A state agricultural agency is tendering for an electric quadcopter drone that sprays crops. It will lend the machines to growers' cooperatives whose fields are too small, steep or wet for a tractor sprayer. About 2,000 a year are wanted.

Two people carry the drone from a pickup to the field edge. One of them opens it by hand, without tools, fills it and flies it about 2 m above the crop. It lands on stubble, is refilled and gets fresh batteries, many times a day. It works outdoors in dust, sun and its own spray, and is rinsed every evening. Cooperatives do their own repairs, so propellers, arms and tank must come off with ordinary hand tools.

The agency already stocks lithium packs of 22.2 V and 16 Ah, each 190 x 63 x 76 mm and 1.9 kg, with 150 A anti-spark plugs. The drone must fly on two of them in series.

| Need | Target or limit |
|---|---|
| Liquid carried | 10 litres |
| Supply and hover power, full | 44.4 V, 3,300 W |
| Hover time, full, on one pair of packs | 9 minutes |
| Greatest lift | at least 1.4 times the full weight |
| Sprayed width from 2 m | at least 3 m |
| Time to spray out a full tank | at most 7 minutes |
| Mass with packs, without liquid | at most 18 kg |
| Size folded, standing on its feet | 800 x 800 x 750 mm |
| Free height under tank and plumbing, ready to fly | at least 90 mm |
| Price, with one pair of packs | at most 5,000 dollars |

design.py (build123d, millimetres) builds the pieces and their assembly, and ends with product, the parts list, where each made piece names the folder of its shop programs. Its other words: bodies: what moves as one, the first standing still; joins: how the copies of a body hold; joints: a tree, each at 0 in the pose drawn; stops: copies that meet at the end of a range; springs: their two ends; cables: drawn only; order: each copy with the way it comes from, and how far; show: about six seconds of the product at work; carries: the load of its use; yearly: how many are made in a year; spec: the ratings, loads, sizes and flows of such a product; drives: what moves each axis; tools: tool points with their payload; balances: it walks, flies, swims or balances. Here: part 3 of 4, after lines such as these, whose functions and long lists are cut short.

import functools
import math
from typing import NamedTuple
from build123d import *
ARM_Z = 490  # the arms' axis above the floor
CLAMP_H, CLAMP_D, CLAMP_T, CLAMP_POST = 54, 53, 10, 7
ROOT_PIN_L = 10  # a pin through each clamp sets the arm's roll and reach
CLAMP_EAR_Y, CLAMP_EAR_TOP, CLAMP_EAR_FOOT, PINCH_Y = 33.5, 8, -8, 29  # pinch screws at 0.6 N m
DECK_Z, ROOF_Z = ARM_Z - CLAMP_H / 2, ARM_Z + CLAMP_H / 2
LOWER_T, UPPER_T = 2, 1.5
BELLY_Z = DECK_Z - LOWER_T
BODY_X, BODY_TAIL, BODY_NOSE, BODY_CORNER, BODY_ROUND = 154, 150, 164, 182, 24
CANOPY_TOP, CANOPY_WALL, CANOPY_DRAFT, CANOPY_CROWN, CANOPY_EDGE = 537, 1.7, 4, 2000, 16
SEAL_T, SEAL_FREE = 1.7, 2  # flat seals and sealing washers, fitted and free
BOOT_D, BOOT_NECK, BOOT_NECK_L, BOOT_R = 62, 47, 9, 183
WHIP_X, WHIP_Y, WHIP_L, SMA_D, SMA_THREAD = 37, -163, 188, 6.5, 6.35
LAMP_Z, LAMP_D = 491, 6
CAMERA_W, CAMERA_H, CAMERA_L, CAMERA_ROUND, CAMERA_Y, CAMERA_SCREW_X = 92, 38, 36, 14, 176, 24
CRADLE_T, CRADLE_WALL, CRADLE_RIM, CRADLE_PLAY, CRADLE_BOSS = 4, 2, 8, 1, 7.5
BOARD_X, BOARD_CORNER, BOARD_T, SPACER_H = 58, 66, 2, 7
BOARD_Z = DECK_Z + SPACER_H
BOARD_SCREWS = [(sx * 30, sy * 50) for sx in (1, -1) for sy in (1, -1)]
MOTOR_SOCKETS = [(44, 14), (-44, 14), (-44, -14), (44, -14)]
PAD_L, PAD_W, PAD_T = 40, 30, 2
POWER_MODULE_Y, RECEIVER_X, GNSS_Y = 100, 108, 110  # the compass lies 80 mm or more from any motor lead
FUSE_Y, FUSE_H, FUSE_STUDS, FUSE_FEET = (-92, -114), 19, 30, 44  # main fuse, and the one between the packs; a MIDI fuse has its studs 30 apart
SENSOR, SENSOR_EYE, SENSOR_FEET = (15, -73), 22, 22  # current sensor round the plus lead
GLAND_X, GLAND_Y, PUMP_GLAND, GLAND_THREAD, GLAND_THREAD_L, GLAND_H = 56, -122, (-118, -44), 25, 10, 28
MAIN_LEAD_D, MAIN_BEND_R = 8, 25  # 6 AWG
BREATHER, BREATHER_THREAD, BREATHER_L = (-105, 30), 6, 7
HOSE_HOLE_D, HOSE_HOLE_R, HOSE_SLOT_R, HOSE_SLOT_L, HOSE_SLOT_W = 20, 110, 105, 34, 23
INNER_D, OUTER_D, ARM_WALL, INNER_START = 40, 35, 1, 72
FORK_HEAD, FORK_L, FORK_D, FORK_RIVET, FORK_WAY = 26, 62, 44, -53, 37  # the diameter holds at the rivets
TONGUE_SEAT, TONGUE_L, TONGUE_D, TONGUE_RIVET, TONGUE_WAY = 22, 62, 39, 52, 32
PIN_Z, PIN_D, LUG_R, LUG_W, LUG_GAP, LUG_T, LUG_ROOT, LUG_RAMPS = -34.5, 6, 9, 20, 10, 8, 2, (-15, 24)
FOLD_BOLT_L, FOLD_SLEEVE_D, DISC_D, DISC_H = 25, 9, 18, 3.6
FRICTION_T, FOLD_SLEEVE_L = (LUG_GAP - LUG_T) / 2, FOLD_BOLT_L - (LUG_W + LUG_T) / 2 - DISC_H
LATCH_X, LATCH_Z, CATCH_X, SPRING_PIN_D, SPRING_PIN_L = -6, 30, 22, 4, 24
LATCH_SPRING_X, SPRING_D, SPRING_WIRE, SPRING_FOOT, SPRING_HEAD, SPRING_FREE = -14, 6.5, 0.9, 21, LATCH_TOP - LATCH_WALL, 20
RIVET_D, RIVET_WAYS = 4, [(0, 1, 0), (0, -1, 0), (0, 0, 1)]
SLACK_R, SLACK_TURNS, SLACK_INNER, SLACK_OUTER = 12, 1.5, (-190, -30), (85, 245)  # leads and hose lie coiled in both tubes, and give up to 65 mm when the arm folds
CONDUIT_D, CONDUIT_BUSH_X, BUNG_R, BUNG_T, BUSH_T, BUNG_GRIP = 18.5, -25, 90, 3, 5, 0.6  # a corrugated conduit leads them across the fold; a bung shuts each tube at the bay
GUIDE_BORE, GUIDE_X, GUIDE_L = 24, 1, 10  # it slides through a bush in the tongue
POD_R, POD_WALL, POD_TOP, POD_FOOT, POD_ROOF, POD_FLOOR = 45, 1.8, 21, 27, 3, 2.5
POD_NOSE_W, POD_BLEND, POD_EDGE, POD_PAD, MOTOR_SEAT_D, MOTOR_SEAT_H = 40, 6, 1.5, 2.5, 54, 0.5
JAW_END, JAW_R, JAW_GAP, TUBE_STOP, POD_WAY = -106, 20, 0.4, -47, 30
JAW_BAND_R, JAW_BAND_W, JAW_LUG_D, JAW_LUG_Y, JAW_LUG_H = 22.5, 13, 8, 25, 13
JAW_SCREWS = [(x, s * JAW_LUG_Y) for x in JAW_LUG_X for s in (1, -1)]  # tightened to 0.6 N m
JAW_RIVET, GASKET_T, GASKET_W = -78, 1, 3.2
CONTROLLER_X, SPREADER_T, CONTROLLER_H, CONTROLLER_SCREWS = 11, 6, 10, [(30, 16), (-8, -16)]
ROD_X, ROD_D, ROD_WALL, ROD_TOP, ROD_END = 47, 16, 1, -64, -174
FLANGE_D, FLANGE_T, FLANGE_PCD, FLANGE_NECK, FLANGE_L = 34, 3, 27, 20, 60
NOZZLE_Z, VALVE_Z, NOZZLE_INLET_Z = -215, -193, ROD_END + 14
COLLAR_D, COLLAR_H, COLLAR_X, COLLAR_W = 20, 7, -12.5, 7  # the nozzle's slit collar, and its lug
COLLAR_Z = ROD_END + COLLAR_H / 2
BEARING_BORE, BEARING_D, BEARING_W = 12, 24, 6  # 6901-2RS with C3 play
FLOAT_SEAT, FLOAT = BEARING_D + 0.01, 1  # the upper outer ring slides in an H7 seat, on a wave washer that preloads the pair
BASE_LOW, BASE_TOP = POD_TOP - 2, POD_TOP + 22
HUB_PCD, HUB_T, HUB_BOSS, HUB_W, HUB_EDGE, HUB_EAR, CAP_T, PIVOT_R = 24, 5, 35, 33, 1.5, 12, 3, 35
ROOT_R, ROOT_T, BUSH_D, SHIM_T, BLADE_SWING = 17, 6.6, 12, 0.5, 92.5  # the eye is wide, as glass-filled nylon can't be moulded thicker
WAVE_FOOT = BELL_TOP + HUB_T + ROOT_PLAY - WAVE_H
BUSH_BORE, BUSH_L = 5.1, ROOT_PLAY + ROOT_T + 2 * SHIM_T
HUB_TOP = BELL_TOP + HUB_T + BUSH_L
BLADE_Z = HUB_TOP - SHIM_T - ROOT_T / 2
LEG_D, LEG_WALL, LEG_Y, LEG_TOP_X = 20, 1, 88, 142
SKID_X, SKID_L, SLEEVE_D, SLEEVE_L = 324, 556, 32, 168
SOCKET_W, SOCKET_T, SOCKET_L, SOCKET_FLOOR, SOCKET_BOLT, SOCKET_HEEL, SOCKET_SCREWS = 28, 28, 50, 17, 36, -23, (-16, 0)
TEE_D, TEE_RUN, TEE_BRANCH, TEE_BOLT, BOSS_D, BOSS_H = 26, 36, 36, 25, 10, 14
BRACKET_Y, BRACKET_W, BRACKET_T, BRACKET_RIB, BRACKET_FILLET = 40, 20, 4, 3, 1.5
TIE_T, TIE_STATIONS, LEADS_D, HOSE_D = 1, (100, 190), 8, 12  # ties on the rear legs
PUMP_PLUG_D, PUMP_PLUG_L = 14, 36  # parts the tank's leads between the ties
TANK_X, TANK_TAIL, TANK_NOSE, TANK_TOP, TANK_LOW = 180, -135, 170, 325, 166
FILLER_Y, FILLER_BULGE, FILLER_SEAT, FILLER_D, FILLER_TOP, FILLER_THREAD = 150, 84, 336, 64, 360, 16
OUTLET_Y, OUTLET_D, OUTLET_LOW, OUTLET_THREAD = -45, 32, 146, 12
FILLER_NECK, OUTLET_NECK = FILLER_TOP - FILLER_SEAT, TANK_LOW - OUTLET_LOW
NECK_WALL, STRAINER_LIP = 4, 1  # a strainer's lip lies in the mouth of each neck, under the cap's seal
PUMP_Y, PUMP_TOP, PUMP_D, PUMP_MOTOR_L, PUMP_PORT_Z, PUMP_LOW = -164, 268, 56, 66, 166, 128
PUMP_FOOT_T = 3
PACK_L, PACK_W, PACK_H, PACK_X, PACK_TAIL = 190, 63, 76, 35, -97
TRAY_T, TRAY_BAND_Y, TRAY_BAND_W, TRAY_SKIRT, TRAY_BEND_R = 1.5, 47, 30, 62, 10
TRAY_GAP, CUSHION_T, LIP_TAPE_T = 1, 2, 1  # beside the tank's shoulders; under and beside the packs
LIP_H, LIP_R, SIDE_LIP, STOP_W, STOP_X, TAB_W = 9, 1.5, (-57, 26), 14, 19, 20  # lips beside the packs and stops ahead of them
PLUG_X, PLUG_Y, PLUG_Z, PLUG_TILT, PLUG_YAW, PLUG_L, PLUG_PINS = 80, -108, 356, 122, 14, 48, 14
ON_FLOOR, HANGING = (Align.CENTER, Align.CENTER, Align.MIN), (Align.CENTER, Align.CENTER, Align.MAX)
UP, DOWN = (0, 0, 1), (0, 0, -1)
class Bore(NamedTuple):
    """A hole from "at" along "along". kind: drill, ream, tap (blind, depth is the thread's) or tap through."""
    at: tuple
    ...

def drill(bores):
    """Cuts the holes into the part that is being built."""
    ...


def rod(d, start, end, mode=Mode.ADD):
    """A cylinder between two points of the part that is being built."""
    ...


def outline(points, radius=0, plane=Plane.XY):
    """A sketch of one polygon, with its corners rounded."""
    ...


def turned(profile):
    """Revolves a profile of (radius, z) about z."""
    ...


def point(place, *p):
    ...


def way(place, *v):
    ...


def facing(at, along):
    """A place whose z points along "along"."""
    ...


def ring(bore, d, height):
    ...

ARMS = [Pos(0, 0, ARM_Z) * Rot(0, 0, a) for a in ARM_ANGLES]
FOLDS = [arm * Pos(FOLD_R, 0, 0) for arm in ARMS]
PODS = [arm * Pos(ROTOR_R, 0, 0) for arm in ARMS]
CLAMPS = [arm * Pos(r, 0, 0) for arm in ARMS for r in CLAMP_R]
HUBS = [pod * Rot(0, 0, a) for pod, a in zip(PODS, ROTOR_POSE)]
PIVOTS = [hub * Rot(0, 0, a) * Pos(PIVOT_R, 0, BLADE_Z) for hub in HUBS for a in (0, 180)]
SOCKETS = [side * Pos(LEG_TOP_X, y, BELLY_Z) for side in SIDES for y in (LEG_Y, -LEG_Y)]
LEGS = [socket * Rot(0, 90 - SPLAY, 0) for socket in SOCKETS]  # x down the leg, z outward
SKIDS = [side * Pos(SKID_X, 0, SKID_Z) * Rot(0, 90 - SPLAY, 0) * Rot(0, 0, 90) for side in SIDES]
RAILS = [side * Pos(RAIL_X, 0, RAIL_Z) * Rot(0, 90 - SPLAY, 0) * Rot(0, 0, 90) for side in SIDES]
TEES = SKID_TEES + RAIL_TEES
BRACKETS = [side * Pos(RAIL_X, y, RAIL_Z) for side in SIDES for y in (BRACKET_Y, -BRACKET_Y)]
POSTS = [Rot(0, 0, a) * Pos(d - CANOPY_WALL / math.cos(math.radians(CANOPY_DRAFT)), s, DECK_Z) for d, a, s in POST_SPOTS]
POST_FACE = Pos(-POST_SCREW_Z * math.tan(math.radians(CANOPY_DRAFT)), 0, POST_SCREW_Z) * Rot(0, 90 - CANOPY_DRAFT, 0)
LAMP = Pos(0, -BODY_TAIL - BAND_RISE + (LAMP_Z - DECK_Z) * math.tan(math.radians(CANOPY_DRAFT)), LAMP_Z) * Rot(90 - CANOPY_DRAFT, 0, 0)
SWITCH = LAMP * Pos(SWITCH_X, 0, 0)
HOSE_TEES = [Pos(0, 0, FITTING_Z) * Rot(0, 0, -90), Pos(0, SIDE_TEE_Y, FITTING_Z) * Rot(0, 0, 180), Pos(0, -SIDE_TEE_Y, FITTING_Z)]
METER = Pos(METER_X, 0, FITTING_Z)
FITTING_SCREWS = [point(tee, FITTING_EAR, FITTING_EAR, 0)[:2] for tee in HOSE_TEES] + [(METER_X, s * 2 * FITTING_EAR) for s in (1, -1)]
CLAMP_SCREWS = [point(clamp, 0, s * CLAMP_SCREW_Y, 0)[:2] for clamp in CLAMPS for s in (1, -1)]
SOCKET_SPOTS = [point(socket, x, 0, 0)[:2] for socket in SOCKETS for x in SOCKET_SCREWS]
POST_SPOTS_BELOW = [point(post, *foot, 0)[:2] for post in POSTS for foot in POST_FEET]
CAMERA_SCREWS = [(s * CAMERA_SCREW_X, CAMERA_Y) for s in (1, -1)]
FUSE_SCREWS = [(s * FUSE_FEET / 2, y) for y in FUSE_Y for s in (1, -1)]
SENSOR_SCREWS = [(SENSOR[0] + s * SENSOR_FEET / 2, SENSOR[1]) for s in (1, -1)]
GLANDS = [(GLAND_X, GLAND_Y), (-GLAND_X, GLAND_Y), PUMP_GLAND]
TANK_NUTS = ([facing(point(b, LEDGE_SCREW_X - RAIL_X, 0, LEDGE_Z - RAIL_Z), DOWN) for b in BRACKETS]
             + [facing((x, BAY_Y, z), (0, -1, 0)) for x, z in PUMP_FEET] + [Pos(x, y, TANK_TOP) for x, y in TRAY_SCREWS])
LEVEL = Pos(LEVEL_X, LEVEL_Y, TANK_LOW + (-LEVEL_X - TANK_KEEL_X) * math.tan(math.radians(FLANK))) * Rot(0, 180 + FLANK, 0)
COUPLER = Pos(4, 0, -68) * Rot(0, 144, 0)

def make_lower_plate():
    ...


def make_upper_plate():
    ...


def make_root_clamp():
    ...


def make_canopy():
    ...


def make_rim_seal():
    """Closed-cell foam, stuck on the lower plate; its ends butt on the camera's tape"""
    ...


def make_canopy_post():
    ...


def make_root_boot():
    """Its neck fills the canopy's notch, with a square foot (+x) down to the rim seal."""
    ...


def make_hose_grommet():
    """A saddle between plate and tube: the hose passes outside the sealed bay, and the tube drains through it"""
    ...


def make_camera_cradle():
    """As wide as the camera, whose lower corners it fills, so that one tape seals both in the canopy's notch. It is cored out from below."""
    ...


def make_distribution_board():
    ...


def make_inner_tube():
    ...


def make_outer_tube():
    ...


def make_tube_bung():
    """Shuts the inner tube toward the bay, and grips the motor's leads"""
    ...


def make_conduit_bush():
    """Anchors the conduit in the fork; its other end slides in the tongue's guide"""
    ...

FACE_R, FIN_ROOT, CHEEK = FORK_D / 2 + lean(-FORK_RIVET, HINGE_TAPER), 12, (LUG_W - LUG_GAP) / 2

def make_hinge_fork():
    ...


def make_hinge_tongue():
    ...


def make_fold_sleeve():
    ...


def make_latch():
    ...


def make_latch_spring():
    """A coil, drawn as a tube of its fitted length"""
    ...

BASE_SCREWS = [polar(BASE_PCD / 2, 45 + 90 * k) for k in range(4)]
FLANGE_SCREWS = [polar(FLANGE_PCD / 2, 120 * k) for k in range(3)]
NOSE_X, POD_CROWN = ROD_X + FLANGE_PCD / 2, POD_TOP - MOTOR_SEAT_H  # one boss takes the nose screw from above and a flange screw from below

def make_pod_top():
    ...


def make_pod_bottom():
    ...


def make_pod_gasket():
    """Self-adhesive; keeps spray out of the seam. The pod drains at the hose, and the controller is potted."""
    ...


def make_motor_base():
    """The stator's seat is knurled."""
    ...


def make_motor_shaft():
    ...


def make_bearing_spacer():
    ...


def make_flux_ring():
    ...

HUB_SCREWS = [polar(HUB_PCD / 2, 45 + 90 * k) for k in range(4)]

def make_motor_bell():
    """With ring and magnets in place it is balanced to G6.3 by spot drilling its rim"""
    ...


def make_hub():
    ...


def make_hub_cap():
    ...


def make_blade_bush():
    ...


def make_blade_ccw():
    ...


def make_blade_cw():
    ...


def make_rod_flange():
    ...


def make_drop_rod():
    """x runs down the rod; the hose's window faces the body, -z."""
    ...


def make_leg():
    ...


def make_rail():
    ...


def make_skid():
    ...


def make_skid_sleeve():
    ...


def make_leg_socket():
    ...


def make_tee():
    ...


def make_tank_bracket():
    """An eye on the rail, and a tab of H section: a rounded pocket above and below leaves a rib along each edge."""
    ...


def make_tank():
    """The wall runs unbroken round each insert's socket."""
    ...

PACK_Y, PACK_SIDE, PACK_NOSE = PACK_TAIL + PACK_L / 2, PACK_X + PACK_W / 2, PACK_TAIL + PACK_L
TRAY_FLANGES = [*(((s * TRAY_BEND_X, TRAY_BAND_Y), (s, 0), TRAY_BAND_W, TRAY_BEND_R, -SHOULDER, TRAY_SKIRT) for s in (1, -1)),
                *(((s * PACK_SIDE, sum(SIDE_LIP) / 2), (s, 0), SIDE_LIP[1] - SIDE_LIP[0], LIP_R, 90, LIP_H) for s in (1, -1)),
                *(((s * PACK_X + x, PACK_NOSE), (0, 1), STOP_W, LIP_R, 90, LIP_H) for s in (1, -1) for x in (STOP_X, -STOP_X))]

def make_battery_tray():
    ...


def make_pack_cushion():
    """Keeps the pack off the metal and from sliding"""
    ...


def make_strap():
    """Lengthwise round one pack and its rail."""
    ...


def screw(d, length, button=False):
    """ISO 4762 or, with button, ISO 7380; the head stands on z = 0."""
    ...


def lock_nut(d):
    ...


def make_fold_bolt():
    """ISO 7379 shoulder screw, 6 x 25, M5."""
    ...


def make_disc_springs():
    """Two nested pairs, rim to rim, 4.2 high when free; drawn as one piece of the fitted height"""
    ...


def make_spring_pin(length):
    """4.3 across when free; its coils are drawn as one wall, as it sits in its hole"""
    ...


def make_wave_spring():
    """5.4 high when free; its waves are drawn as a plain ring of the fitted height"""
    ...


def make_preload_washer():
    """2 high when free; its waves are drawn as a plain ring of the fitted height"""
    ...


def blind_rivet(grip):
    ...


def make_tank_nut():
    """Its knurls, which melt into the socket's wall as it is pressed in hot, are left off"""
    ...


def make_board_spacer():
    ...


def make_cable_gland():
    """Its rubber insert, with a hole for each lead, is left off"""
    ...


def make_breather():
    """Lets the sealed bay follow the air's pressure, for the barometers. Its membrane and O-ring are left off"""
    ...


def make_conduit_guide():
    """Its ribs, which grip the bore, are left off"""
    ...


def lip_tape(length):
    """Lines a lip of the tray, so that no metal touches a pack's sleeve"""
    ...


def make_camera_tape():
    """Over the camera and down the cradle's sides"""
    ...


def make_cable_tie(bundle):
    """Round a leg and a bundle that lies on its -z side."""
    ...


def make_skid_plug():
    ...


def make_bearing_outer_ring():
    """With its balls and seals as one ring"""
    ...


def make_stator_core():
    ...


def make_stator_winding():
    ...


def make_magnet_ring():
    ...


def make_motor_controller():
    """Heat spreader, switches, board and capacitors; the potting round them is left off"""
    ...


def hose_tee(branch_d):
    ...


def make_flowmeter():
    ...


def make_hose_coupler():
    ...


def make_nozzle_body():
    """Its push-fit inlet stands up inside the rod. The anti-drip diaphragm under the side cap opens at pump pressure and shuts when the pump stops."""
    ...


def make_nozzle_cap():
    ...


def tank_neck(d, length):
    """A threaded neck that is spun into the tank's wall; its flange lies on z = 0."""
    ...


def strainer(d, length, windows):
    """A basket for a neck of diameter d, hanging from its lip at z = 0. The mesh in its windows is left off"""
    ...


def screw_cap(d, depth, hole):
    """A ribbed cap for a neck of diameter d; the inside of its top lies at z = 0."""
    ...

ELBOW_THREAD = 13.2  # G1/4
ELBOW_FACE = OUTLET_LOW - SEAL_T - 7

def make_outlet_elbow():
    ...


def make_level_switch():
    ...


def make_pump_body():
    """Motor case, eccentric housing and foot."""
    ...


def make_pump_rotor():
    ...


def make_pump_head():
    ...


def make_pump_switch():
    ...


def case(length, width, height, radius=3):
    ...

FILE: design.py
def make_flight_controller():
    with BuildPart() as controller:
        add(case(44, 66, 16))
        with Locations((0, 0, 16)):  # the arrow points at the nose
            extrude(outline([(-6, 4), (6, 4), (0, 16)], plane=Plane.XY.offset(16)), -0.5, mode=Mode.SUBTRACT)
    return controller.part


def make_gnss_receiver():
    with BuildPart() as puck:
        Cylinder(25, 11, align=ON_FLOOR)
        fillet(puck.edges().sort_by(Axis.Z)[-1], 4)
    return puck.part


def make_camera():
    with BuildPart() as camera:
        with BuildSketch(Plane.XZ):
            with Locations((0, CAMERA_H / 2)):
                RectangleRounded(CAMERA_W, CAMERA_H, CAMERA_ROUND)
        extrude(amount=CAMERA_L / 2, both=True)
        fillet(camera.edges().group_by(Axis.Y)[-1], 3)
        with Locations((0, CAMERA_L / 2 - 7, CAMERA_H - 3)):  # visor
            Box(40, 14, 9)
        for x, d in ((-30, 16), (0, 13), (30, 16)):
            rod(d, (x, CAMERA_L / 2 - 3, CAMERA_H / 2), (x, CAMERA_L / 2, CAMERA_H / 2), Mode.SUBTRACT)
        rod(9, (0, 0, CAMERA_H / 2), (0, CAMERA_L / 2 - 0.5, CAMERA_H / 2))
        drill([Bore((x, 0, 0), UP, 3, 8) for x, _ in CAMERA_SCREWS])
    return camera.part


def make_camera_lamp():
    with BuildPart() as lamp:
        turned([(0, 0), (8, 0), (8, 2), (5, 3.2), (0, 3.6)])
    return lamp.part


def make_status_lamp():
    with BuildPart() as lamp:
        turned([(0, 3), (2.5, 2.6), (4, 1.2), (4, 0), (LAMP_D / 2, 0), (LAMP_D / 2, -10), (0, -10)])
    return lamp.part


def make_safety_switch():
    """A toggle whose shoulder lies on z = 0; its lever is drawn upright, midway between its two positions"""
    with BuildPart() as switch:
        Box(8, 13, 10, align=HANGING)
        with Locations((0, 0, -10)), GridLocations(1, 4.7, 1, 2):
            Box(2, 0.8, 4, align=HANGING)
        Cylinder(LAMP_D / 2, 9, align=ON_FLOOR)
        Cylinder(1.5, 19, align=ON_FLOOR)
    return switch.part


def make_switch_boot():
    """Holds the switch by its moulded-in nut, and seals lever and hole"""
    with BuildPart() as boot:
        turned([(LAMP_D / 2, 0), (7, 0), (7, 4), (5.2, 6), (5.2, 17), (3.5, 19.5), (0, 19.5), (0, 18.3), (3, 18.3), (4.2, 16.5), (4.2, 6), (LAMP_D / 2, 5)])
    return boot.part


def make_whip():
    with BuildPart() as whip:
        turned([(0, WHIP_L), (2.5, WHIP_L - 0.5), (3.2, WHIP_L - 3), (3.8, WHIP_L - 50), (6.5, WHIP_L - 85), (6.5, 0), (SMA_THREAD / 2, 0), (SMA_THREAD / 2, -9), (0, -9)])
    return whip.part


def make_fuse_holder():
    """With the fuse and its clip-on cover; the leads' lugs stand on the studs."""
    with BuildPart() as holder:
        add(case(FUSE_FEET + 8, 20, FUSE_H))
        drill([Bore((s * FUSE_FEET / 2, 0, 0), UP, 3, 8) for s in (1, -1)])
    return holder.part


def make_current_sensor():
    with BuildPart() as sensor:
        add(case(SENSOR_FEET + 8, 10, SENSOR_EYE + 12, 2))
        rod(MAIN_LEAD_D + 4, (0, -5, SENSOR_EYE), (0, 5, SENSOR_EYE), Mode.SUBTRACT)
        drill([Bore((s * SENSOR_FEET / 2, 0, 0), UP, 3, 8) for s in (1, -1)])
    return sensor.part


def make_pump_plug():
    """Plug and socket part at the ring, and are drawn as one piece"""
    with BuildPart() as plug:
        Cylinder(PUMP_PLUG_D / 2 - 1.5, PUMP_PLUG_L)
        Cylinder(PUMP_PLUG_D / 2, PUMP_PLUG_L / 3)
    return plug.part


def panel_nut(d, flats=8, height=2.5):
    with BuildPart() as nut:
        with BuildSketch():
            RegularPolygon(flats / 2, 6, major_radius=False)
        extrude(amount=height)
        Hole(d / 2)
    return nut.part


def plug_pair(width, thick, length):
    """A mated pair along z, keyed by two cut corners. Plug and socket part at the groove, and are drawn as one piece"""
    with BuildPart() as plug:
        w, t = width / 2, thick / 2
        extrude(outline([(-w, -t), (w - t * 0.6, -t), (w, -t * 0.4), (w, t * 0.4), (w - t * 0.6, t), (-w, t)]), length)
        with Locations((0, t, length / 2), (0, -t, length / 2)):
            Box(width, 1, 1, mode=Mode.SUBTRACT)
    return plug.part


# ================================================================ assembly
FLIP, ALONG_X, ALONG_Y = Rot(180, 0, 0), Rot(0, 90, 0), Rot(-90, 0, 0)
BOARD_TOP, UPPER_TOP, PACK_Z = BOARD_Z + BOARD_T, ROOF_Z + UPPER_T, TANK_TOP + TRAY_T + CUSHION_T
PADS = [Pos(0, 0, BOARD_TOP) * Rot(0, 0, 90), Pos(0, POWER_MODULE_Y, DECK_Z), Pos(RECEIVER_X, 0, DECK_Z) * Rot(0, 0, 90), Pos(0, GNSS_Y, UPPER_TOP)]
CROSS_BOLTS = ([leg * Pos(SOCKET_BOLT, 0, 0) for leg in LEGS], [tee * Pos(0, y, 0) for tee in TEES for y in (0, TEE_BOLT)], BRACKETS)
PLUGS = [Pos(s * PLUG_X, PLUG_Y, PLUG_Z) * Rot(0, 0, -s * PLUG_YAW) * Rot(-PLUG_TILT, 0, 0) * Pos(0, 0, -PLUG_L / 2) for s in (1, -1)]
LIPS = [Pos(x + u * LIP_R, y + v * LIP_R, TANK_TOP + TRAY_T + LIP_R) * Rot(0, 0, -90 * u) for (x, y), (u, v), *_ in TRAY_FLANGES[2:]]
PUMP = Pos(0, PUMP_Y, 0)
HINGE_RIVETS = [fold * facing((x, y * d / 2, z * d / 2), (0, y, z)) for fold in FOLDS for x, d in ((FORK_RIVET, FORK_D), (TONGUE_RIVET, TONGUE_D)) for _, y, z in RIVET_WAYS]
FOLD_BOLTS = [fold * Pos(0, LUG_W / 2, PIN_Z) * ALONG_Y for fold in FOLDS]
BOLT_ENDS = [bolt * Pos(0, 0, -FOLD_BOLT_L) for bolt in FOLD_BOLTS]
RODS = [pod * Pos(ROD_X, 0, 0) for pod in PODS]
BEARINGS = [pod * Pos(0, 0, z) for pod in PODS for z in (BASE_LOW, BASE_TOP - BEARING_W)]
LEFT_LEG, RIGHT_LEG = LEGS[2], LEGS[1] * Rot(90, 0, 0)  # the rear legs: leads lie inside the left one, the hose ahead of the right
PUMP_PLUG = LEFT_LEG * Pos(sum(TIE_STATIONS) / 2, 0, -(LEG_D + PUMP_PLUG_D) / 2)
FILLER, OUTLET = Pos(0, FILLER_Y, FILLER_SEAT), Pos(0, OUTLET_Y, TANK_LOW) * FLIP
SKID_ENDS = [skid * Rot(0, 0, a) for skid in SKIDS for a in (0, 180)]

if __name__ == "__main__":
    def many(piece, places):
        return [place * piece for place in places]

    m3x5, m3x8, m3x12, m5x10 = screw(3, 5, True), screw(3, 8, True), screw(3, 12, True), screw(5, 10, True)
    m4x35, nut4 = screw(4, 35, True), lock_nut(4)
    assembly = Compound(children=[
        Pos(0, 0, BELLY_Z) * make_lower_plate(),  # Lower plate-1
        Pos(0, 0, ROOF_Z) * make_upper_plate(),  # Upper plate-1
        *many(make_root_clamp(), CLAMPS),  # Root clamp
        *many(m3x8, [Pos(x, y, BELLY_Z) * FLIP for x, y in CLAMP_SCREWS]),  # Lower plate screw, thread lock
        *many(m3x8, [Pos(x, y, UPPER_TOP) for x, y in CLAMP_SCREWS]),  # Upper plate screw, thread lock
        *many(screw(3, 16), [clamp * Pos(0, PINCH_Y, CLAMP_EAR_TOP) for clamp in CLAMPS]),  # Pinch screw, thread lock
        *many(make_spring_pin(ROOT_PIN_L), [clamp * Pos(0, 0, CLAMP_H / 2 - ROOT_PIN_L - 0.5) for clamp in CLAMPS]),  # Root pin
        Pos(0, 0, DECK_Z) * make_canopy(),  # Canopy-1
        Pos(0, 0, DECK_Z) * make_rim_seal(),  # Rim seal-1
        Pos(0, BODY_NOSE, DECK_Z) * make_camera_tape(),  # Camera tape-1
        Pos(*BREATHER, BELLY_Z) * FLIP * make_breather(),  # Breather-1
        Pos(*BREATHER, DECK_Z) * panel_nut(BREATHER_THREAD),  # Breather nut-1
        *many(make_canopy_post(), POSTS),  # Canopy post
        *many(m3x8, [Pos(x, y, BELLY_Z) * FLIP for x, y in POST_SPOTS_BELOW]),  # Post screw, thread lock

        *many(ring(3, 7, SEAL_FREE), [post * POST_FACE * Pos(0, 0, CANOPY_WALL) for post in POSTS]),  # Canopy washer
        *many(m3x12, [post * POST_FACE * Pos(0, 0, CANOPY_WALL + SEAL_T) for post in POSTS]),  # Canopy screw
        LAMP * ring(LAMP_D, 8, SEAL_FREE),  # Lamp seal-1
        LAMP * Pos(0, 0, SEAL_T) * make_status_lamp(),  # Status lamp-1
        LAMP * Pos(0, 0, -CANOPY_WALL) * FLIP * panel_nut(LAMP_D),  # Lamp nut-1
        SWITCH * Pos(0, 0, -CANOPY_WALL) * make_safety_switch(),  # Safety switch-1
        SWITCH * make_switch_boot(),  # Switch boot-1
        Pos(0, CAMERA_Y, DECK_Z) * make_camera_cradle(),  # Camera cradle-1
        Pos(0, CAMERA_Y, DECK_Z + CRADLE_T) * make_camera(),  # Camera-1
        *many(make_camera_lamp(), [Pos(x, CAMERA_Y + CAMERA_L / 2 - 3, DECK_Z + CRADLE_T + CAMERA_H / 2) * ALONG_Y for x in (30, -30)]),  # Camera lamp
        *many(m3x12, [Pos(x, y, BELLY_Z) * FLIP for x, y in CAMERA_SCREWS]),  # Camera screw, nylon patch
        *many(make_whip(), [Pos(x, WHIP_Y, DECK_Z) for x in (WHIP_X, -WHIP_X)]),  # Whip antenna
        *many(panel_nut(SMA_THREAD), [Pos(x, WHIP_Y, BELLY_Z) * FLIP for x in (WHIP_X, -WHIP_X)]),  # Antenna nut
        *many(make_hose_grommet(), [arm * Pos(HOSE_SLOT_R, 0, DECK_Z - ARM_Z) for arm in ARMS]),  # Grommet
        *many(make_cable_gland(), [Pos(x, y, BELLY_Z) * FLIP for x, y in GLANDS]),  # Cable gland
        *many(panel_nut(GLAND_THREAD, 32, 6), [Pos(x, y, DECK_Z) for x, y in GLANDS]),  # Gland nut
        *many(make_fuse_holder(), [Pos(0, y, DECK_Z) for y in FUSE_Y]),  # Main fuse
        *many(m3x8, [Pos(x, y, BELLY_Z) * FLIP for x, y in FUSE_SCREWS]),  # Fuse screw, thread lock
        Pos(*SENSOR, DECK_Z) * make_current_sensor(),  # Current sensor-1
        *many(m3x8, [Pos(x, y, BELLY_Z) * FLIP for x, y in SENSOR_SCREWS]),  # Sensor screw, thread lock
        Pos(0, 0, BOARD_Z) * make_distribution_board(),  # Distribution board-1
        *many(make_board_spacer(), [Pos(x, y, DECK_Z) for x, y in BOARD_SCREWS]),  # Board spacer
        *many(m3x5, [Pos(x, y, BELLY_Z) * FLIP for x, y in BOARD_SCREWS]),  # Spacer screw, thread lock
        *many(m3x5, [Pos(x, y, BOARD_TOP) for x, y in BOARD_SCREWS]),  # Board screw, thread lock
        *many(plug_pair(15.5, 8, 24), [Pos(x, y, BOARD_TOP) * Rot(0, 0, 90) for x, y in MOTOR_SOCKETS]),  # Motor plug
        *many(case(PAD_L, PAD_W, PAD_T), PADS),  # Damping pad
        Pos(0, 0, BOARD_TOP + PAD_T) * make_flight_controller(),  # Flight controller-1
        PADS[1] * Pos(0, 0, PAD_T) * case(46, 36, 14),  # Power module-1
        PADS[2] * Pos(0, 0, PAD_T) * case(50, 34, 12),  # Receiver-1
        PADS[3] * Pos(0, 0, PAD_T) * make_gnss_receiver(),  # Satellite receiver-1
        *many(make_inner_tube(), ARMS),  # Inner tube
        *many(make_root_boot(), [arm * Pos(BOOT_R, 0, 0) * ALONG_X for arm in ARMS]),  # Root boot
        *many(make_tube_bung(), [arm * Pos(BUNG_R, 0, 0) * ALONG_X for arm in ARMS]),  # Tube bung
        *many(make_conduit_bush(), [fold * Pos(CONDUIT_BUSH_X, 0, 0) * ALONG_X for fold in FOLDS]),  # Conduit bush
        *many(make_hinge_fork(), FOLDS),  # Hinge fork
        *many(make_hinge_tongue(), FOLDS),  # Hinge tongue
        *many(make_conduit_guide(), [fold * Pos(GUIDE_X, 0, 0) * ALONG_X for fold in FOLDS]),  # Conduit guide
        *many(blind_rivet(FORK_D / 2 - INNER_D / 2 + ARM_WALL + 0.2), HINGE_RIVETS),  # Hinge rivet
        *many(make_fold_bolt(), FOLD_BOLTS),  # Fold bolt
        *many(ring(PIN_D + 0.1, 2 * LUG_R, FRICTION_T), [bolt * Pos(0, 0, -CHEEK - FRICTION_T) for bolt in FOLD_BOLTS]),  # Fold friction washer
        *many(make_fold_sleeve(), [end * Pos(0, 0, DISC_H) for end in BOLT_ENDS]),  # Fold sleeve
        *many(make_disc_springs(), BOLT_ENDS),  # Fold disc springs
        *many(ring(5.3, 10, 1), [end * FLIP for end in BOLT_ENDS]),  # Fold washer
        *many(lock_nut(5), [end * FLIP * Pos(0, 0, 1) for end in BOLT_ENDS]),  # Fold nut
        *many(make_latch(), FOLDS),  # Latch
        *many(make_latch_spring(), [fold * Pos(LATCH_SPRING_X, 0, SPRING_FOOT) for fold in FOLDS]),  # Latch spring
        *many(make_spring_pin(SPRING_PIN_L), [fold * Pos(x, -SPRING_PIN_L / 2, LATCH_Z) * ALONG_Y for fold in FOLDS for x in (LATCH_X, CATCH_X)]),  # Latch pin
        *many(make_outer_tube(), ARMS),  # Outer tube
        *many(make_pod_top(), PODS),  # Pod top
        *many(make_pod_bottom(), PODS),  # Pod bottom
        *many(make_pod_gasket(), [pod * Pos(0, 0, -JAW_GAP) for pod in PODS]),  # Pod gasket
        *many(blind_rivet(JAW_R - OUTER_D / 2 + ARM_WALL + 0.2), [pod * Pos(JAW_RIVET, 0, -JAW_R) * FLIP for pod in PODS]),  # Pod rivet
        *many(screw(3, 20), [pod * Pos(x, y, JAW_LUG_H) for pod in PODS for x, y in JAW_SCREWS]),  # Jaw screw, thread lock
        *many(screw(3, 30), [pod * Pos(NOSE_X, 0, POD_CROWN) for pod in PODS]),  # Pod screw, thread lock
        *many(make_motor_controller(), [pod * Pos(0, 0, POD_FLOOR - POD_FOOT) for pod in PODS]),  # Motor controller
        *many(m3x8, [pod * Pos(x, y, -POD_FOOT) * FLIP for pod in PODS for x, y in CONTROLLER_SCREWS]),  # Controller screw, thread lock
        *many(make_motor_base(), PODS),  # Motor base
        *many(screw(4, 10), [pod * Pos(x, y, POD_TOP - POD_ROOF) * FLIP for pod in PODS for x, y in BASE_SCREWS]),  # Motor screw, thread lock
        *many(make_stator_core(), PODS),  # Stator core
        *many(make_stator_winding(), PODS),  # Stator winding
        *many(make_bearing_outer_ring(), BEARINGS),  # Bearing outer ring
        *many(ring(BEARING_BORE, 15.8, BEARING_W), BEARINGS),  # Bearing inner ring
        *many(make_bearing_spacer(), [pod * Pos(0, 0, BASE_LOW + BEARING_W) for pod in PODS]),  # Bearing spacer
        *many(make_preload_washer(), [pod * Pos(0, 0, BASE_TOP - BEARING_W - FLOAT) for pod in PODS]),  # Preload wave washer
        *many(make_motor_shaft(), PODS),  # Motor shaft
        *many(ring(5.3, 15, 1.2), [pod * Pos(0, 0, BASE_LOW) * FLIP for pod in PODS]),  # Shaft washer
        *many(m5x10, [pod * Pos(0, 0, BASE_LOW - 1.2) * FLIP for pod in PODS]),  # Shaft screw, thread lock
        *many(make_motor_bell(), HUBS),  # Motor bell
        *many(make_flux_ring(), PODS),  # Flux ring
        *many(make_magnet_ring(), PODS),  # Magnet ring
        *many(make_hub(), HUBS),  # Hub
        *many(make_hub_cap(), [hub * Pos(0, 0, HUB_TOP) for hub in HUBS]),  # Hub cap
        *many(screw(3, 22, True), [hub * Pos(x, y, HUB_TOP + CAP_T) for hub in HUBS for x, y in HUB_SCREWS]),  # Hub screw, thread lock
        *many(make_blade_bush(), [pivot * Pos(0, 0, HUB_TOP - BUSH_L - BLADE_Z) for pivot in PIVOTS]),  # Blade bush
        *many(make_wave_spring(), [pivot * Pos(0, 0, WAVE_FOOT - BLADE_Z) for pivot in PIVOTS]),  # Wave spring
        *many(ring(BUSH_D, 2 * HUB_EAR, SHIM_T), [pivot * Pos(0, 0, z) for pivot in PIVOTS for z in (-ROOT_T / 2 - SHIM_T, ROOT_T / 2)]),  # Friction washer
        *many(screw(5, 16, True), [pivot * Pos(0, 0, HUB_TOP + CAP_T - BLADE_Z) for pivot in PIVOTS]),  # Blade bolt, thread lock
        *many(make_blade_ccw(), PIVOTS[0:2] + PIVOTS[4:6]),  # Propeller blade CCW
        *many(make_blade_cw(), PIVOTS[2:4] + PIVOTS[6:8]),  # Propeller blade CW
        *many(make_rod_flange(), [place * Pos(0, 0, -POD_FOOT - POD_PAD) for place in RODS]),  # Rod flange
        *many(m3x8, [place * Pos(x, y, -POD_FOOT - POD_PAD - FLANGE_T) * FLIP for place in RODS for x, y in FLANGE_SCREWS]),  # Flange screw, thread lock
        *many(make_drop_rod(), [place * Pos(0, 0, ROD_TOP) * ALONG_X for place in RODS]),  # Drop rod
        *many(make_nozzle_body(), RODS),  # Nozzle body
        *many(m3x12, [place * Pos(COLLAR_X, COLLAR_W / 2, COLLAR_Z) * ALONG_Y for place in RODS]),  # Nozzle screw
        *many(lock_nut(3), [place * Pos(COLLAR_X, -COLLAR_W / 2, COLLAR_Z) * ALONG_Y * FLIP for place in RODS]),  # Nozzle nut
        *many(make_nozzle_cap(), [place * Pos(0, 0, NOZZLE_Z) for place in RODS]),  # Nozzle cap
        *many(make_hose_coupler(), [pod * COUPLER for pod in PODS]),  # Hose coupler
        *many(make_leg_socket(), SOCKETS),  # Leg socket
        *many(screw(5, 8, True), [Pos(x, y, DECK_Z) for x, y in SOCKET_SPOTS]),  # Socket screw, thread lock
        *many(make_leg(), LEGS),  # Leg
        *many(make_rail(), RAILS),  # Rail
        *many(make_skid(), SKIDS),  # Skid
        *many(make_skid_sleeve(), [end * Pos(SKID_L / 2 - SLEEVE_L, 0, 0) for end in SKID_ENDS]),  # Skid sleeve
        *many(make_skid_plug(), [end * Pos(SKID_L / 2, 0, 0) * ALONG_X for end in SKID_ENDS]),  # Skid plug
        *many(make_tee(), TEES),  # Tee
        *many(make_tank_bracket(), BRACKETS),  # Tank bracket
        *many(m4x35, [place * Pos(0, 0, SOCKET_W / 2) for place in CROSS_BOLTS[0]]),  # Leg bolt
        *many(nut4, [place * Pos(0, 0, -SOCKET_W / 2) * FLIP for place in CROSS_BOLTS[0]]),  # Leg nut
        *many(m4x35, [place * Pos(0, 0, BOSS_H) for place in CROSS_BOLTS[1] + CROSS_BOLTS[2]]),  # Frame bolt
        *many(nut4, [place * Pos(0, 0, -BOSS_H) * FLIP for place in CROSS_BOLTS[1] + CROSS_BOLTS[2]]),  # Frame nut
        make_tank(),  # Tank-1
        *many(make_tank_nut(), TANK_NUTS),  # Tank nut
        *many(screw(5, 12, True), [nut * Pos(0, 0, BRACKET_T) for nut in TANK_NUTS[:4]]),  # Tank screw, thread lock
        *many(m5x10, [nut * Pos(0, 0, PUMP_FOOT_T) for nut in TANK_NUTS[4:8]]),  # Pump screw, thread lock
        *many(m5x10, [nut * Pos(0, 0, TRAY_T) for nut in TANK_NUTS[8:]]),  # Tray screw, thread lock
        FILLER * tank_neck(FILLER_D, FILLER_NECK),  # Filler neck-1
        OUTLET * tank_neck(OUTLET_D, OUTLET_NECK),  # Outlet neck-1
        FILLER * Pos(0, 0, FILLER_NECK - STRAINER_LIP - 0.4) * strainer(FILLER_D, 70, 6),  # Filler strainer-1
        OUTLET * Pos(0, 0, OUTLET_NECK - STRAINER_LIP - 0.4) * strainer(OUTLET_D, 46, 4),  # Outlet strainer-1
        Pos(0, FILLER_Y, FILLER_TOP + SEAL_T) * screw_cap(FILLER_D, FILLER_THREAD, 2),  # Filler cap-1
        Pos(0, FILLER_Y, FILLER_TOP + SEAL_T - SEAL_FREE) * ring(FILLER_D - 10, FILLER_D - 0.5, SEAL_FREE),  # Filler seal-1
        Pos(0, OUTLET_Y, OUTLET_LOW - SEAL_T) * FLIP * screw_cap(OUTLET_D, OUTLET_THREAD, ELBOW_THREAD),  # Outlet cap-1
        Pos(0, OUTLET_Y, OUTLET_LOW - SEAL_T) * ring(OUTLET_D - 10, OUTLET_D - 0.5, SEAL_FREE),  # Outlet seal-1
        Pos(0, OUTLET_Y, ELBOW_FACE) * make_outlet_elbow(),  # Outlet elbow-1
        LEVEL * make_level_switch(),  # Level switch-1
        PUMP * make_pump_body(),  # Pump body-1
        PUMP * make_pump_rotor(),  # Pump rotor-1
        PUMP * make_pump_head(),  # Pump head-1
        PUMP * make_pump_switch(),  # Pump pressure switch-1
        METER * make_flowmeter(),  # Flowmeter-1
        HOSE_TEES[0] * hose_tee(12),  # Reducing tee-1
        *many(hose_tee(8), HOSE_TEES[1:]),  # Hose tee
        *many(m3x12, [Pos(x, y, DECK_Z) for x, y in FITTING_SCREWS]),  # Fitting screw
        *many(lock_nut(3), [Pos(x, y, BELLY_Z - 4.5) * FLIP for x, y in FITTING_SCREWS]),  # Fitting nut
        Pos(0, 0, TANK_TOP) * make_battery_tray(),  # Battery tray-1
        *many(lip_tape(SIDE_LIP[1] - SIDE_LIP[0]), LIPS[:2]),  # Side tape
        *many(lip_tape(STOP_W), LIPS[2:]),  # Stop tape
        *many(make_pack_cushion(), [Pos(x, PACK_Y, PACK_Z - CUSHION_T) for x in (PACK_X, -PACK_X)]),  # Pack cushion
        *many(case(PACK_W, PACK_L, PACK_H, 4), [Pos(x, PACK_Y, PACK_Z) for x in (PACK_X, -PACK_X)]),  # Battery pack
        *many(make_strap(), [Pos(x, PACK_Y, (TANK_TOP + PACK_Z + PACK_H) / 2) for x in (PACK_X, -PACK_X)]),  # Battery strap
        *many(plug_pair(2 * PLUG_PINS, 14, PLUG_L), PLUGS),  # Battery plug
        PUMP_PLUG * ALONG_X * make_pump_plug(),  # Pump plug-1
        *many(make_cable_tie(LEADS_D), [LEFT_LEG * Pos(x, 0, 0) for x in TIE_STATIONS]),  # Lead tie
        *many(make_cable_tie(HOSE_D), [RIGHT_LEG * Pos(x, 0, 0) for x in TIE_STATIONS]),  # Hose tie
    ])


# ================================================================ product
def copies(name, k, each):
    """The names of the k-th set (from 0) of "each" copies of a piece."""
    return [f"{name}-{k * each + i + 1}" for i in range(each)]


def put(names, along, travel=40, **more):
    return {"put": names if isinstance(names, list) else [names], "from": list(along), "travel": travel, **more}


def made(folder, material, finish, **more):
    return {"folder": folder, "material": material, "finish": finish, **more}


def unit(name, finish, material, grams, **more):
    return {"bought": name, "finish": finish, "material": material, "grams": grams, **more}


def thread(male, d, pitch, start, end):
    return {"male": male, "d": d, "pitch": pitch, "from": list(start), "to": list(end)}


def cable(d, finish, *stops):
    """stops: (body, place, point, direction), the last two as the place sees them."""
    return {"d": d, "finish": finish, "through": [[body, list(point(place, *at)), list(way(place, *to))] for body, place, at, to in stops]}


def run(d, finish, *stops):
    """A cable on the frame; stops: (point, direction)."""
    return cable(d, finish, *(("frame", Location(), at, to) for at, to in stops))


def coiled(body, place, span, angle, r, side):
    """Stops of one line where the bundle opens into a coil. In the bundle it lies r out at "angle" from +y, and "side" across."""
    def at(t):
        swell = min(1, 3 * t, 3 - 3 * t)
        turn = Rot(angle + 360 * SLACK_TURNS * (t - 0.08 * math.sin(2 * math.pi * t)), 0, 0)
        return Vector(point(turn, span[0] + (span[1] - span[0]) * t, r + (SLACK_R - r) * swell * swell * (3 - 2 * swell), side))
    return [(body, place, tuple(at(i / 10)), tuple((at((i + 0.01) / 10) - at(i / 10)).normalized()) if 0 < i < 10 else (1, 0, 0)) for i in range(11)]


def blade_name(k, i):
    return f"Propeller blade {'CW' if k % 2 else 'CCW'}-{k // 2 * 2 + i + 1}"


ALLOY, HARD_ALLOY, NYLON, ANODISED, BLACK = "aluminium 6061-T6", "aluminium 7075-T6", "PA6-GF30", "black anodised", "black plastic"
DIE_ALLOY, PAINTED = "aluminium A380", "black paint"
PUMP_NAME, STATOR_NAME = "diaphragm pump with sensorless brushless motor and driver, 48 V 60 W, 5 L/min", "wound sensorless stator 85 x 18, 36 slots, 100 rpm/V"
NOZZLE_NAME, CAMERA_NAME = "anti-drip nozzle with strainer and 110-015 fan tip", "FPV camera with two LED lamps, 12 V 8 W"
PIECES = {
    "Lower plate": made("lower_plate", HARD_ALLOY, ANODISED), "Upper plate": made("upper_plate", HARD_ALLOY, ANODISED),
    "Root clamp": made("root_clamp", DIE_ALLOY, "aluminium"), "Canopy": made("canopy", "ASA", "white plastic"),
    "Canopy post": made("canopy_post", "aluminium 6063-T6", "aluminium"), "Camera cradle": made("camera_cradle", "ASA", "white plastic"),
    "Distribution board": made("distribution_board", "FR4", BLACK), "Root boot": made("root_boot", "rubber EPDM", "black rubber"),
    "Rim seal": made("rim_seal", "foam", "black rubber"), "Grommet": made("grommet", "rubber EPDM", "black rubber"),
    "Tube bung": made("tube_bung", "rubber EPDM", "black rubber"), "Conduit bush": made("conduit_bush", "rubber EPDM", "black rubber"),
    "Inner tube": made("inner_tube", HARD_ALLOY, ANODISED), "Outer tube": made("outer_tube", HARD_ALLOY, ANODISED),
    "Hinge fork": made("hinge_fork", DIE_ALLOY, PAINTED), "Hinge tongue": made("hinge_tongue", DIE_ALLOY, PAINTED), "Latch": made("latch", DIE_ALLOY, PAINTED),
    "Latch spring": made("latch_spring", "stainless steel 304", "stainless steel"), "Fold sleeve": made("fold_sleeve", "stainless steel 303", "stainless steel"),
    "Pod top": made("pod_top", DIE_ALLOY, PAINTED), "Pod bottom": made("pod_bottom", DIE_ALLOY, PAINTED), "Pod gasket": made("pod_gasket", "rubber EPDM", "black rubber"),
    "Motor base": made("motor_base", ALLOY, ANODISED), "Motor bell": made("motor_bell", ALLOY, ANODISED),
    "Motor shaft": made("motor_shaft", "stainless steel 303", "stainless steel"), "Flux ring": made("flux_ring", "mild steel S235", "black paint"),
    "Bearing spacer": made("bearing_spacer", "stainless steel 303", "stainless steel"),
    "Hub": made("hub", ALLOY, ANODISED), "Hub cap": made("hub_cap", HARD_ALLOY, ANODISED), "Blade bush": made("blade_bush", "stainless steel 303", "stainless steel"),
    "Propeller blade CCW": made("blade_ccw", NYLON, BLACK), "Propeller blade CW": made("blade_cw", NYLON, BLACK),
    "Rod flange": made("rod_flange", ALLOY, ANODISED), "Drop rod": made("drop_rod", ALLOY, ANODISED),
    "Leg socket": made("leg_socket", "aluminium 6063-T6", ANODISED), "Leg": made("leg", HARD_ALLOY, ANODISED), "Rail": made("rail", HARD_ALLOY, ANODISED),
    "Skid": made("skid", HARD_ALLOY, ANODISED), "Skid sleeve": made("skid_sleeve", "foam", "black rubber"),
    "Tee": made("tee", NYLON, BLACK), "Tank bracket": made("tank_bracket", NYLON, BLACK),
    "Tank": made("tank", "HDPE", "white plastic"),
    "Filler neck": unit("spin-weld neck 64 x 4", "white plastic", "HDPE", 20, threads=[thread(True, FILLER_D, 4, (0, 0, FILLER_NECK), (0, 0, FILLER_NECK - FILLER_THREAD))]),
    "Outlet neck": unit("spin-weld neck 32 x 3", "white plastic", "HDPE", 8, threads=[thread(True, OUTLET_D, 3, (0, 0, OUTLET_NECK), (0, 0, OUTLET_NECK - OUTLET_THREAD))]),
    "Battery tray": made("battery_tray", "aluminium 5052-H32", ANODISED), "Pack cushion": made("pack_cushion", "rubber EPDM", "black rubber"),
    **{name: {"bought": size, "finish": "stainless steel"} for size, names in {
        "ISO7380 M3x5": ("Spacer screw, thread lock", "Board screw, thread lock"),
        "ISO7380 M3x8": ("Lower plate screw, thread lock", "Upper plate screw, thread lock", "Post screw, thread lock", "Flange screw, thread lock",
                         "Controller screw, thread lock", "Fuse screw, thread lock", "Sensor screw, thread lock"),
        "ISO7380 M3x12": ("Camera screw, nylon patch", "Fitting screw", "Nozzle screw"), "ISO7380 M4x35": ("Leg bolt", "Frame bolt"), "ISO7380 M5x8": ("Socket screw, thread lock",),
        "ISO7380 M5x10": ("Shaft screw, thread lock", "Pump screw, thread lock", "Tray screw, thread lock"),
        "ISO7380 M5x12": ("Tank screw, thread lock",), "ISO7380 M5x16": ("Blade bolt, thread lock",),
        "ISO4762 M3x20": ("Jaw screw, thread lock",), "ISO4762 M3x16": ("Pinch screw, thread lock",), "ISO4762 M4x10": ("Motor screw, thread lock",),
        "ISO10511 M3": ("Fitting nut", "Nozzle nut"), "ISO10511 M4": ("Leg nut", "Frame nut"),
        "ISO7040 M5": ("Fold nut",), "ISO7089 M5": ("Fold washer",)}.items() for name in names},
    **{name: {"bought": size, "finish": "blackened steel"} for name, size in {
        "Canopy screw": "ISO7380 M3x12", "Pod screw, thread lock": "ISO4762 M3x30", "Hub screw, thread lock": "ISO7380 M3x22"}.items()},
    "Bearing outer ring": {"bought": "BEARING 6901"}, "Bearing inner ring": {"bought": "BEARING 6901"},
    "Preload wave washer": unit("wave washer for a 24 mm bearing, 20 x 23.6 x 2, 40 N at 1", "stainless steel", "stainless steel", 0.3),
    "Fold bolt": unit("shoulder screw ISO 7379 6 x 25, M5", "blackened steel", "alloy steel", 10, threads=[thread(True, 5, 0.8, (0, 0, -FOLD_BOLT_L), (0, 0, -FOLD_BOLT_L - 9.5))]),
    "Fold disc springs": unit("four disc springs 18 x 6.2 x 0.8, 1200 N at 3.6", "blackened steel", "stainless steel", 5.6),
    "Fold friction washer": unit("friction washer 6.1 x 18 x 1", BLACK, "phenolic laminate", 0.4),
    "Root pin": unit("coiled spring pin ISO 8750 4 x 10", "stainless steel", "stainless steel", 0.6),
    "Latch pin": unit("coiled spring pin ISO 8750 4 x 24", "stainless steel", "stainless steel", 1.4),
    "Wave spring": unit("crest-to-crest wave spring 13 x 18 x 5.4, 90 N at 2.1", "stainless steel", "stainless steel", 0.6),
    "Hinge rivet": unit("blind rivet ISO 15977 4 x 8", "aluminium", "aluminium", 0.5, set=True),
    "Pod rivet": unit("blind rivet ISO 15977 4 x 8", "blackened steel", "aluminium", 0.6, set=True),
    "Shaft washer": unit("large washer ISO 7093 M5", "stainless steel", "stainless steel", 1.4), "Friction washer": unit("nylon shim washer 12 x 24 x 0.5", BLACK, "PA6", 0.2),
    "Board spacer": unit("hexagon spacer M3 x 7", "brass", "brass", 1.1, threads=[thread(False, 3, 0.5, (0, 0, 0), (0, 0, SPACER_H))]),
    "Tank nut": {"bought": "INSERT M5x10"},
    "Camera tape": unit("self-adhesive closed-cell foam tape 10 x 2", "black rubber", "foam", 0.5),
    "Breather": unit("screw-in membrane vent M6 x 0.75", BLACK, "PA6", 1, threads=[thread(True, BREATHER_THREAD, 0.75, (0, 0, 0), (0, 0, -BREATHER_L))]),
    "Side tape": unit("self-adhesive foam tape 9 x 1, 83 long", "black rubber", "foam", 0.1), "Stop tape": unit("self-adhesive foam tape 9 x 1, 14 long", "black rubber", "foam", 0.1),
    "Conduit guide": unit("push-in cable bush 32 x 24 x 10 with rounded mouths", BLACK, "PA6", 3),
    "Breather nut": unit("panel nut M6 x 0.75", "nickel", "brass", 0.5, threads=[thread(False, BREATHER_THREAD, 0.75, (0, 0, 0), (0, 0, 2.5))]),
    "Skid plug": unit("tube end plug for 20 x 1", "black rubber", "rubber EPDM", 5),
    "Cable gland": unit("cable gland M25 x 1.5 with a slit multi-hole insert", BLACK, "PA6", 16, threads=[thread(True, GLAND_THREAD, 1.5, (0, 0, 0), (0, 0, -GLAND_THREAD_L))]),
    "Gland nut": unit("gland lock nut M25 x 1.5", BLACK, "PA6", 3, threads=[thread(False, GLAND_THREAD, 1.5, (0, 0, 0), (0, 0, 6))]),
    "Lead tie": unit("cable tie 4 x 150", BLACK, "PA6", 0.5), "Hose tie": unit("cable tie 4 x 200", BLACK, "PA6", 0.6),
    "Main fuse": unit("MIDI fuse 200 A 58 V in its holder", BLACK, "PA6", 30, threads=[thread(False, 3, 0.5, (s * FUSE_FEET / 2, 0, 0), (s * FUSE_FEET / 2, 0, 8)) for s in (1, -1)]),
    "Current sensor": unit("Hall current sensor 250 A, 5 V", BLACK, "PBT", 18, threads=[thread(False, 3, 0.5, (s * SENSOR_FEET / 2, 0, 0), (s * SENSOR_FEET / 2, 0, 8)) for s in (1, -1)]),
    "Stator core": unit(STATOR_NAME, "dark grey paint", "electrical steel", 190), "Stator winding": unit(STATOR_NAME, "copper", "copper", 105),
    "Magnet ring": unit("set of 40 N45SH arc magnets on their comb, 92.5 x 86 x 19", "nickel", "NdFeB", 85),
    "Motor controller": unit("potted sensorless FOC speed controller 12S 80 A", BLACK, "aluminium", 70,
                             threads=[thread(False, 3, 0.5, (x, y, 0), (x, y, SPREADER_T)) for x, y in CONTROLLER_SCREWS]),
    "Nozzle body": unit(NOZZLE_NAME, BLACK, "PA6", 28), "Nozzle cap": unit(NOZZLE_NAME, "#12a56e plastic", "acetal", 7),
    "Hose coupler": unit("push-fit straight coupler 8 mm", BLACK, "PBT", 6),
    "Hose tee": unit("push-fit tee 8 mm", BLACK, "PBT", 11), "Reducing tee": unit("push-fit tee 12-8-8 mm", BLACK, "PBT", 15),
    "Flowmeter": unit("pulse flowmeter 0.2 to 6 L/min, 5 V", BLACK, "acetal", 35), "Level switch": unit("optical level switch 5 V with its bung", BLACK, "TPE", 6),
    "Filler cap": unit("vented screw cap 64 x 4", "white plastic", "PP", 30, threads=[thread(False, FILLER_D, 4, (0, 0, -SEAL_T), (0, 0, -FILLER_THREAD))]),
    "Outlet cap": unit("screw cap 32 x 3 with G1/4 port", "white plastic", "PP", 13,
                       threads=[thread(False, OUTLET_D, 3, (0, 0, -SEAL_T), (0, 0, -OUTLET_THREAD)), thread(False, ELBOW_THREAD, 1.337, (0, 0, 0), (0, 0, 7))]),
    "Filler seal": unit("flat seal 54 x 63.5 x 2", "black rubber", "rubber EPDM", 2), "Outlet seal": unit("flat seal 22 x 31.5 x 2", "black rubber", "rubber EPDM", 1),
    "Filler strainer": unit("basket strainer 56 x 70, 30 mesh", "white plastic", "PP", 12), "Outlet strainer": unit("suction strainer 24 x 46, 50 mesh", "white plastic", "PP", 4),
    "Outlet elbow": unit("push-fit elbow 12 mm, G1/4", BLACK, "PBT", 18, threads=[thread(True, ELBOW_THREAD, 1.337, (0, 0, 0), (0, 0, 7))]),
    "Pump body": unit(PUMP_NAME, BLACK, "aluminium", 210), "Pump rotor": unit(PUMP_NAME, "steel", "steel", 90),
    "Pump head": unit(PUMP_NAME, "#dcdcd8 plastic", "PP", 60), "Pump pressure switch": unit(PUMP_NAME, BLACK, "PP", 12),
    "Flight controller": unit("flight controller with three IMUs and two barometers, 5 V 3 W", "dark grey paint", "aluminium", 75),

    "Power module": unit("power module 12S to 5 V 3 A with two voltage inputs", BLACK, "ABS", 35), "Receiver": unit("control, telemetry and video receiver 2.4 GHz, 5 V 4 W", BLACK, "ABS", 40),
    "Satellite receiver": unit("GNSS receiver with compass, 5 V", BLACK, "ABS", 30), "Damping pad": unit("self-adhesive gel foam pad 40 x 30 x 2", "grey rubber", "foam", 1),
    "Camera": unit(CAMERA_NAME, BLACK, "ABS", 70, threads=[thread(False, 3, 0.5, (x, 0, 0), (x, 0, 8)) for x, _ in CAMERA_SCREWS]),
    "Camera lamp": unit(CAMERA_NAME, "#fff6d8 plastic", "PC", 1),
    "Status lamp": unit("panel LED 6 mm, 5 V", BLACK, "PC", 1, threads=[thread(True, LAMP_D, 0.75, (0, 0, 0), (0, 0, -10))]),
    "Lamp nut": unit("panel nut M6 x 0.75", "nickel", "brass", 0.5, threads=[thread(False, LAMP_D, 0.75, (0, 0, 0), (0, 0, 2.5))]),
    "Lamp seal": unit("sealing washer 6 x 8", "black rubber", "rubber EPDM", 0.1),
    "Safety switch": unit("latching toggle switch with M6 x 0.75 bush, 5 V", BLACK, "PBT", 5, threads=[thread(True, LAMP_D, 0.75, (0, 0, 0), (0, 0, 9))]),
    "Switch boot": unit("toggle switch boot with moulded-in nut M6 x 0.75", "black rubber", "rubber EPDM", 2, threads=[thread(False, LAMP_D, 0.75, (0, 0, 0), (0, 0, 5))]),
    "Canopy washer": unit("sealing washer 3 x 7", "black rubber", "rubber EPDM", 0.1),
    "Whip antenna": unit("whip antenna 2.4 GHz on an SMA bulkhead", "black rubber", "TPE", 18, threads=[thread(True, SMA_THREAD, 0.706, (0, 0, 0), (0, 0, -9))]),  # 1/4-36 UNS
    "Antenna nut": unit("SMA nut 1/4-36", "brass", "brass", 0.5, threads=[thread(False, SMA_THREAD, 0.706, (0, 0, 0), (0, 0, 2.5))]),
    "Motor plug": unit("XT60 socket and plug, 60 A", "#e2a412 plastic", "PA6", 7),
    "Battery plug": unit("QS8-S anti-spark plug and socket, 150 A, 300 A peak", "#d9921a plastic", "PA6", 40),
    "Pump plug": unit("sealed in-line plug and socket, 8 pins, 5 A", BLACK, "PA6", 10),
    "Battery pack": unit("LiPo battery 6S 22.2 V 16 Ah with protection and thermistor", BLACK, "lithium polymer", 1900),
    "Battery strap": unit("hook-and-loop battery strap 20 x 650", "black fabric", "fabric", 9),
}

BODIES, JOINTS, STOPS, SPRINGS, DRIVES, CABLES, ARM_STEPS, PROP_STEPS = {"frame": ["Lower plate-1"]}, [], [], [], [], [], [], []
TRAY_LINING = [*copies("Pack cushion", 0, 2), *copies("Side tape", 0, 2), *copies("Stop tape", 0, 4)]
JOINS = [["Level switch-1", "Tank-1", "press"], ["Filler neck-1", "Tank-1", "weld"], ["Outlet neck-1", "Tank-1", "weld"],
         *([f"Tank nut-{i + 1}", "Tank-1", "press"] for i in range(len(TANK_NUTS))),  # pressed in hot, after moulding
         *([f"{tie}-{i}", leg, "tie"] for tie, leg in (("Lead tie", "Leg-3"), ("Hose tie", "Leg-2")) for i in (1, 2)),
         ["Rim seal-1", "Lower plate-1", "glue"], ["Camera tape-1", "Camera-1", "glue"],
         *([f"Grommet-{i + 1}", "Lower plate-1", "press"] for i in range(4)), *([f"Motor plug-{i + 1}", "Distribution board-1", "solder"] for i in range(4)),
         *([f"Damping pad-{i + 1}", other, "glue"] for i, pair in enumerate((("Distribution board-1", "Flight controller-1"), ("Lower plate-1", "Power module-1"),
                                                                             ("Lower plate-1", "Receiver-1"), ("Upper plate-1", "Satellite receiver-1"))) for other in pair),
         *([f"Skid {end}-{i + 1}", f"Skid-{i // 2 + 1}", "press"] for end in ("sleeve", "plug") for i in range(4)),
         *([copy, "Battery tray-1", "glue"] for copy in TRAY_LINING),
         *([f"Battery strap-{i}", other, "tie"] for i in (1, 2) for other in (f"Battery pack-{i}", "Battery tray-1"))]  # hook-and-loop, opened by hand
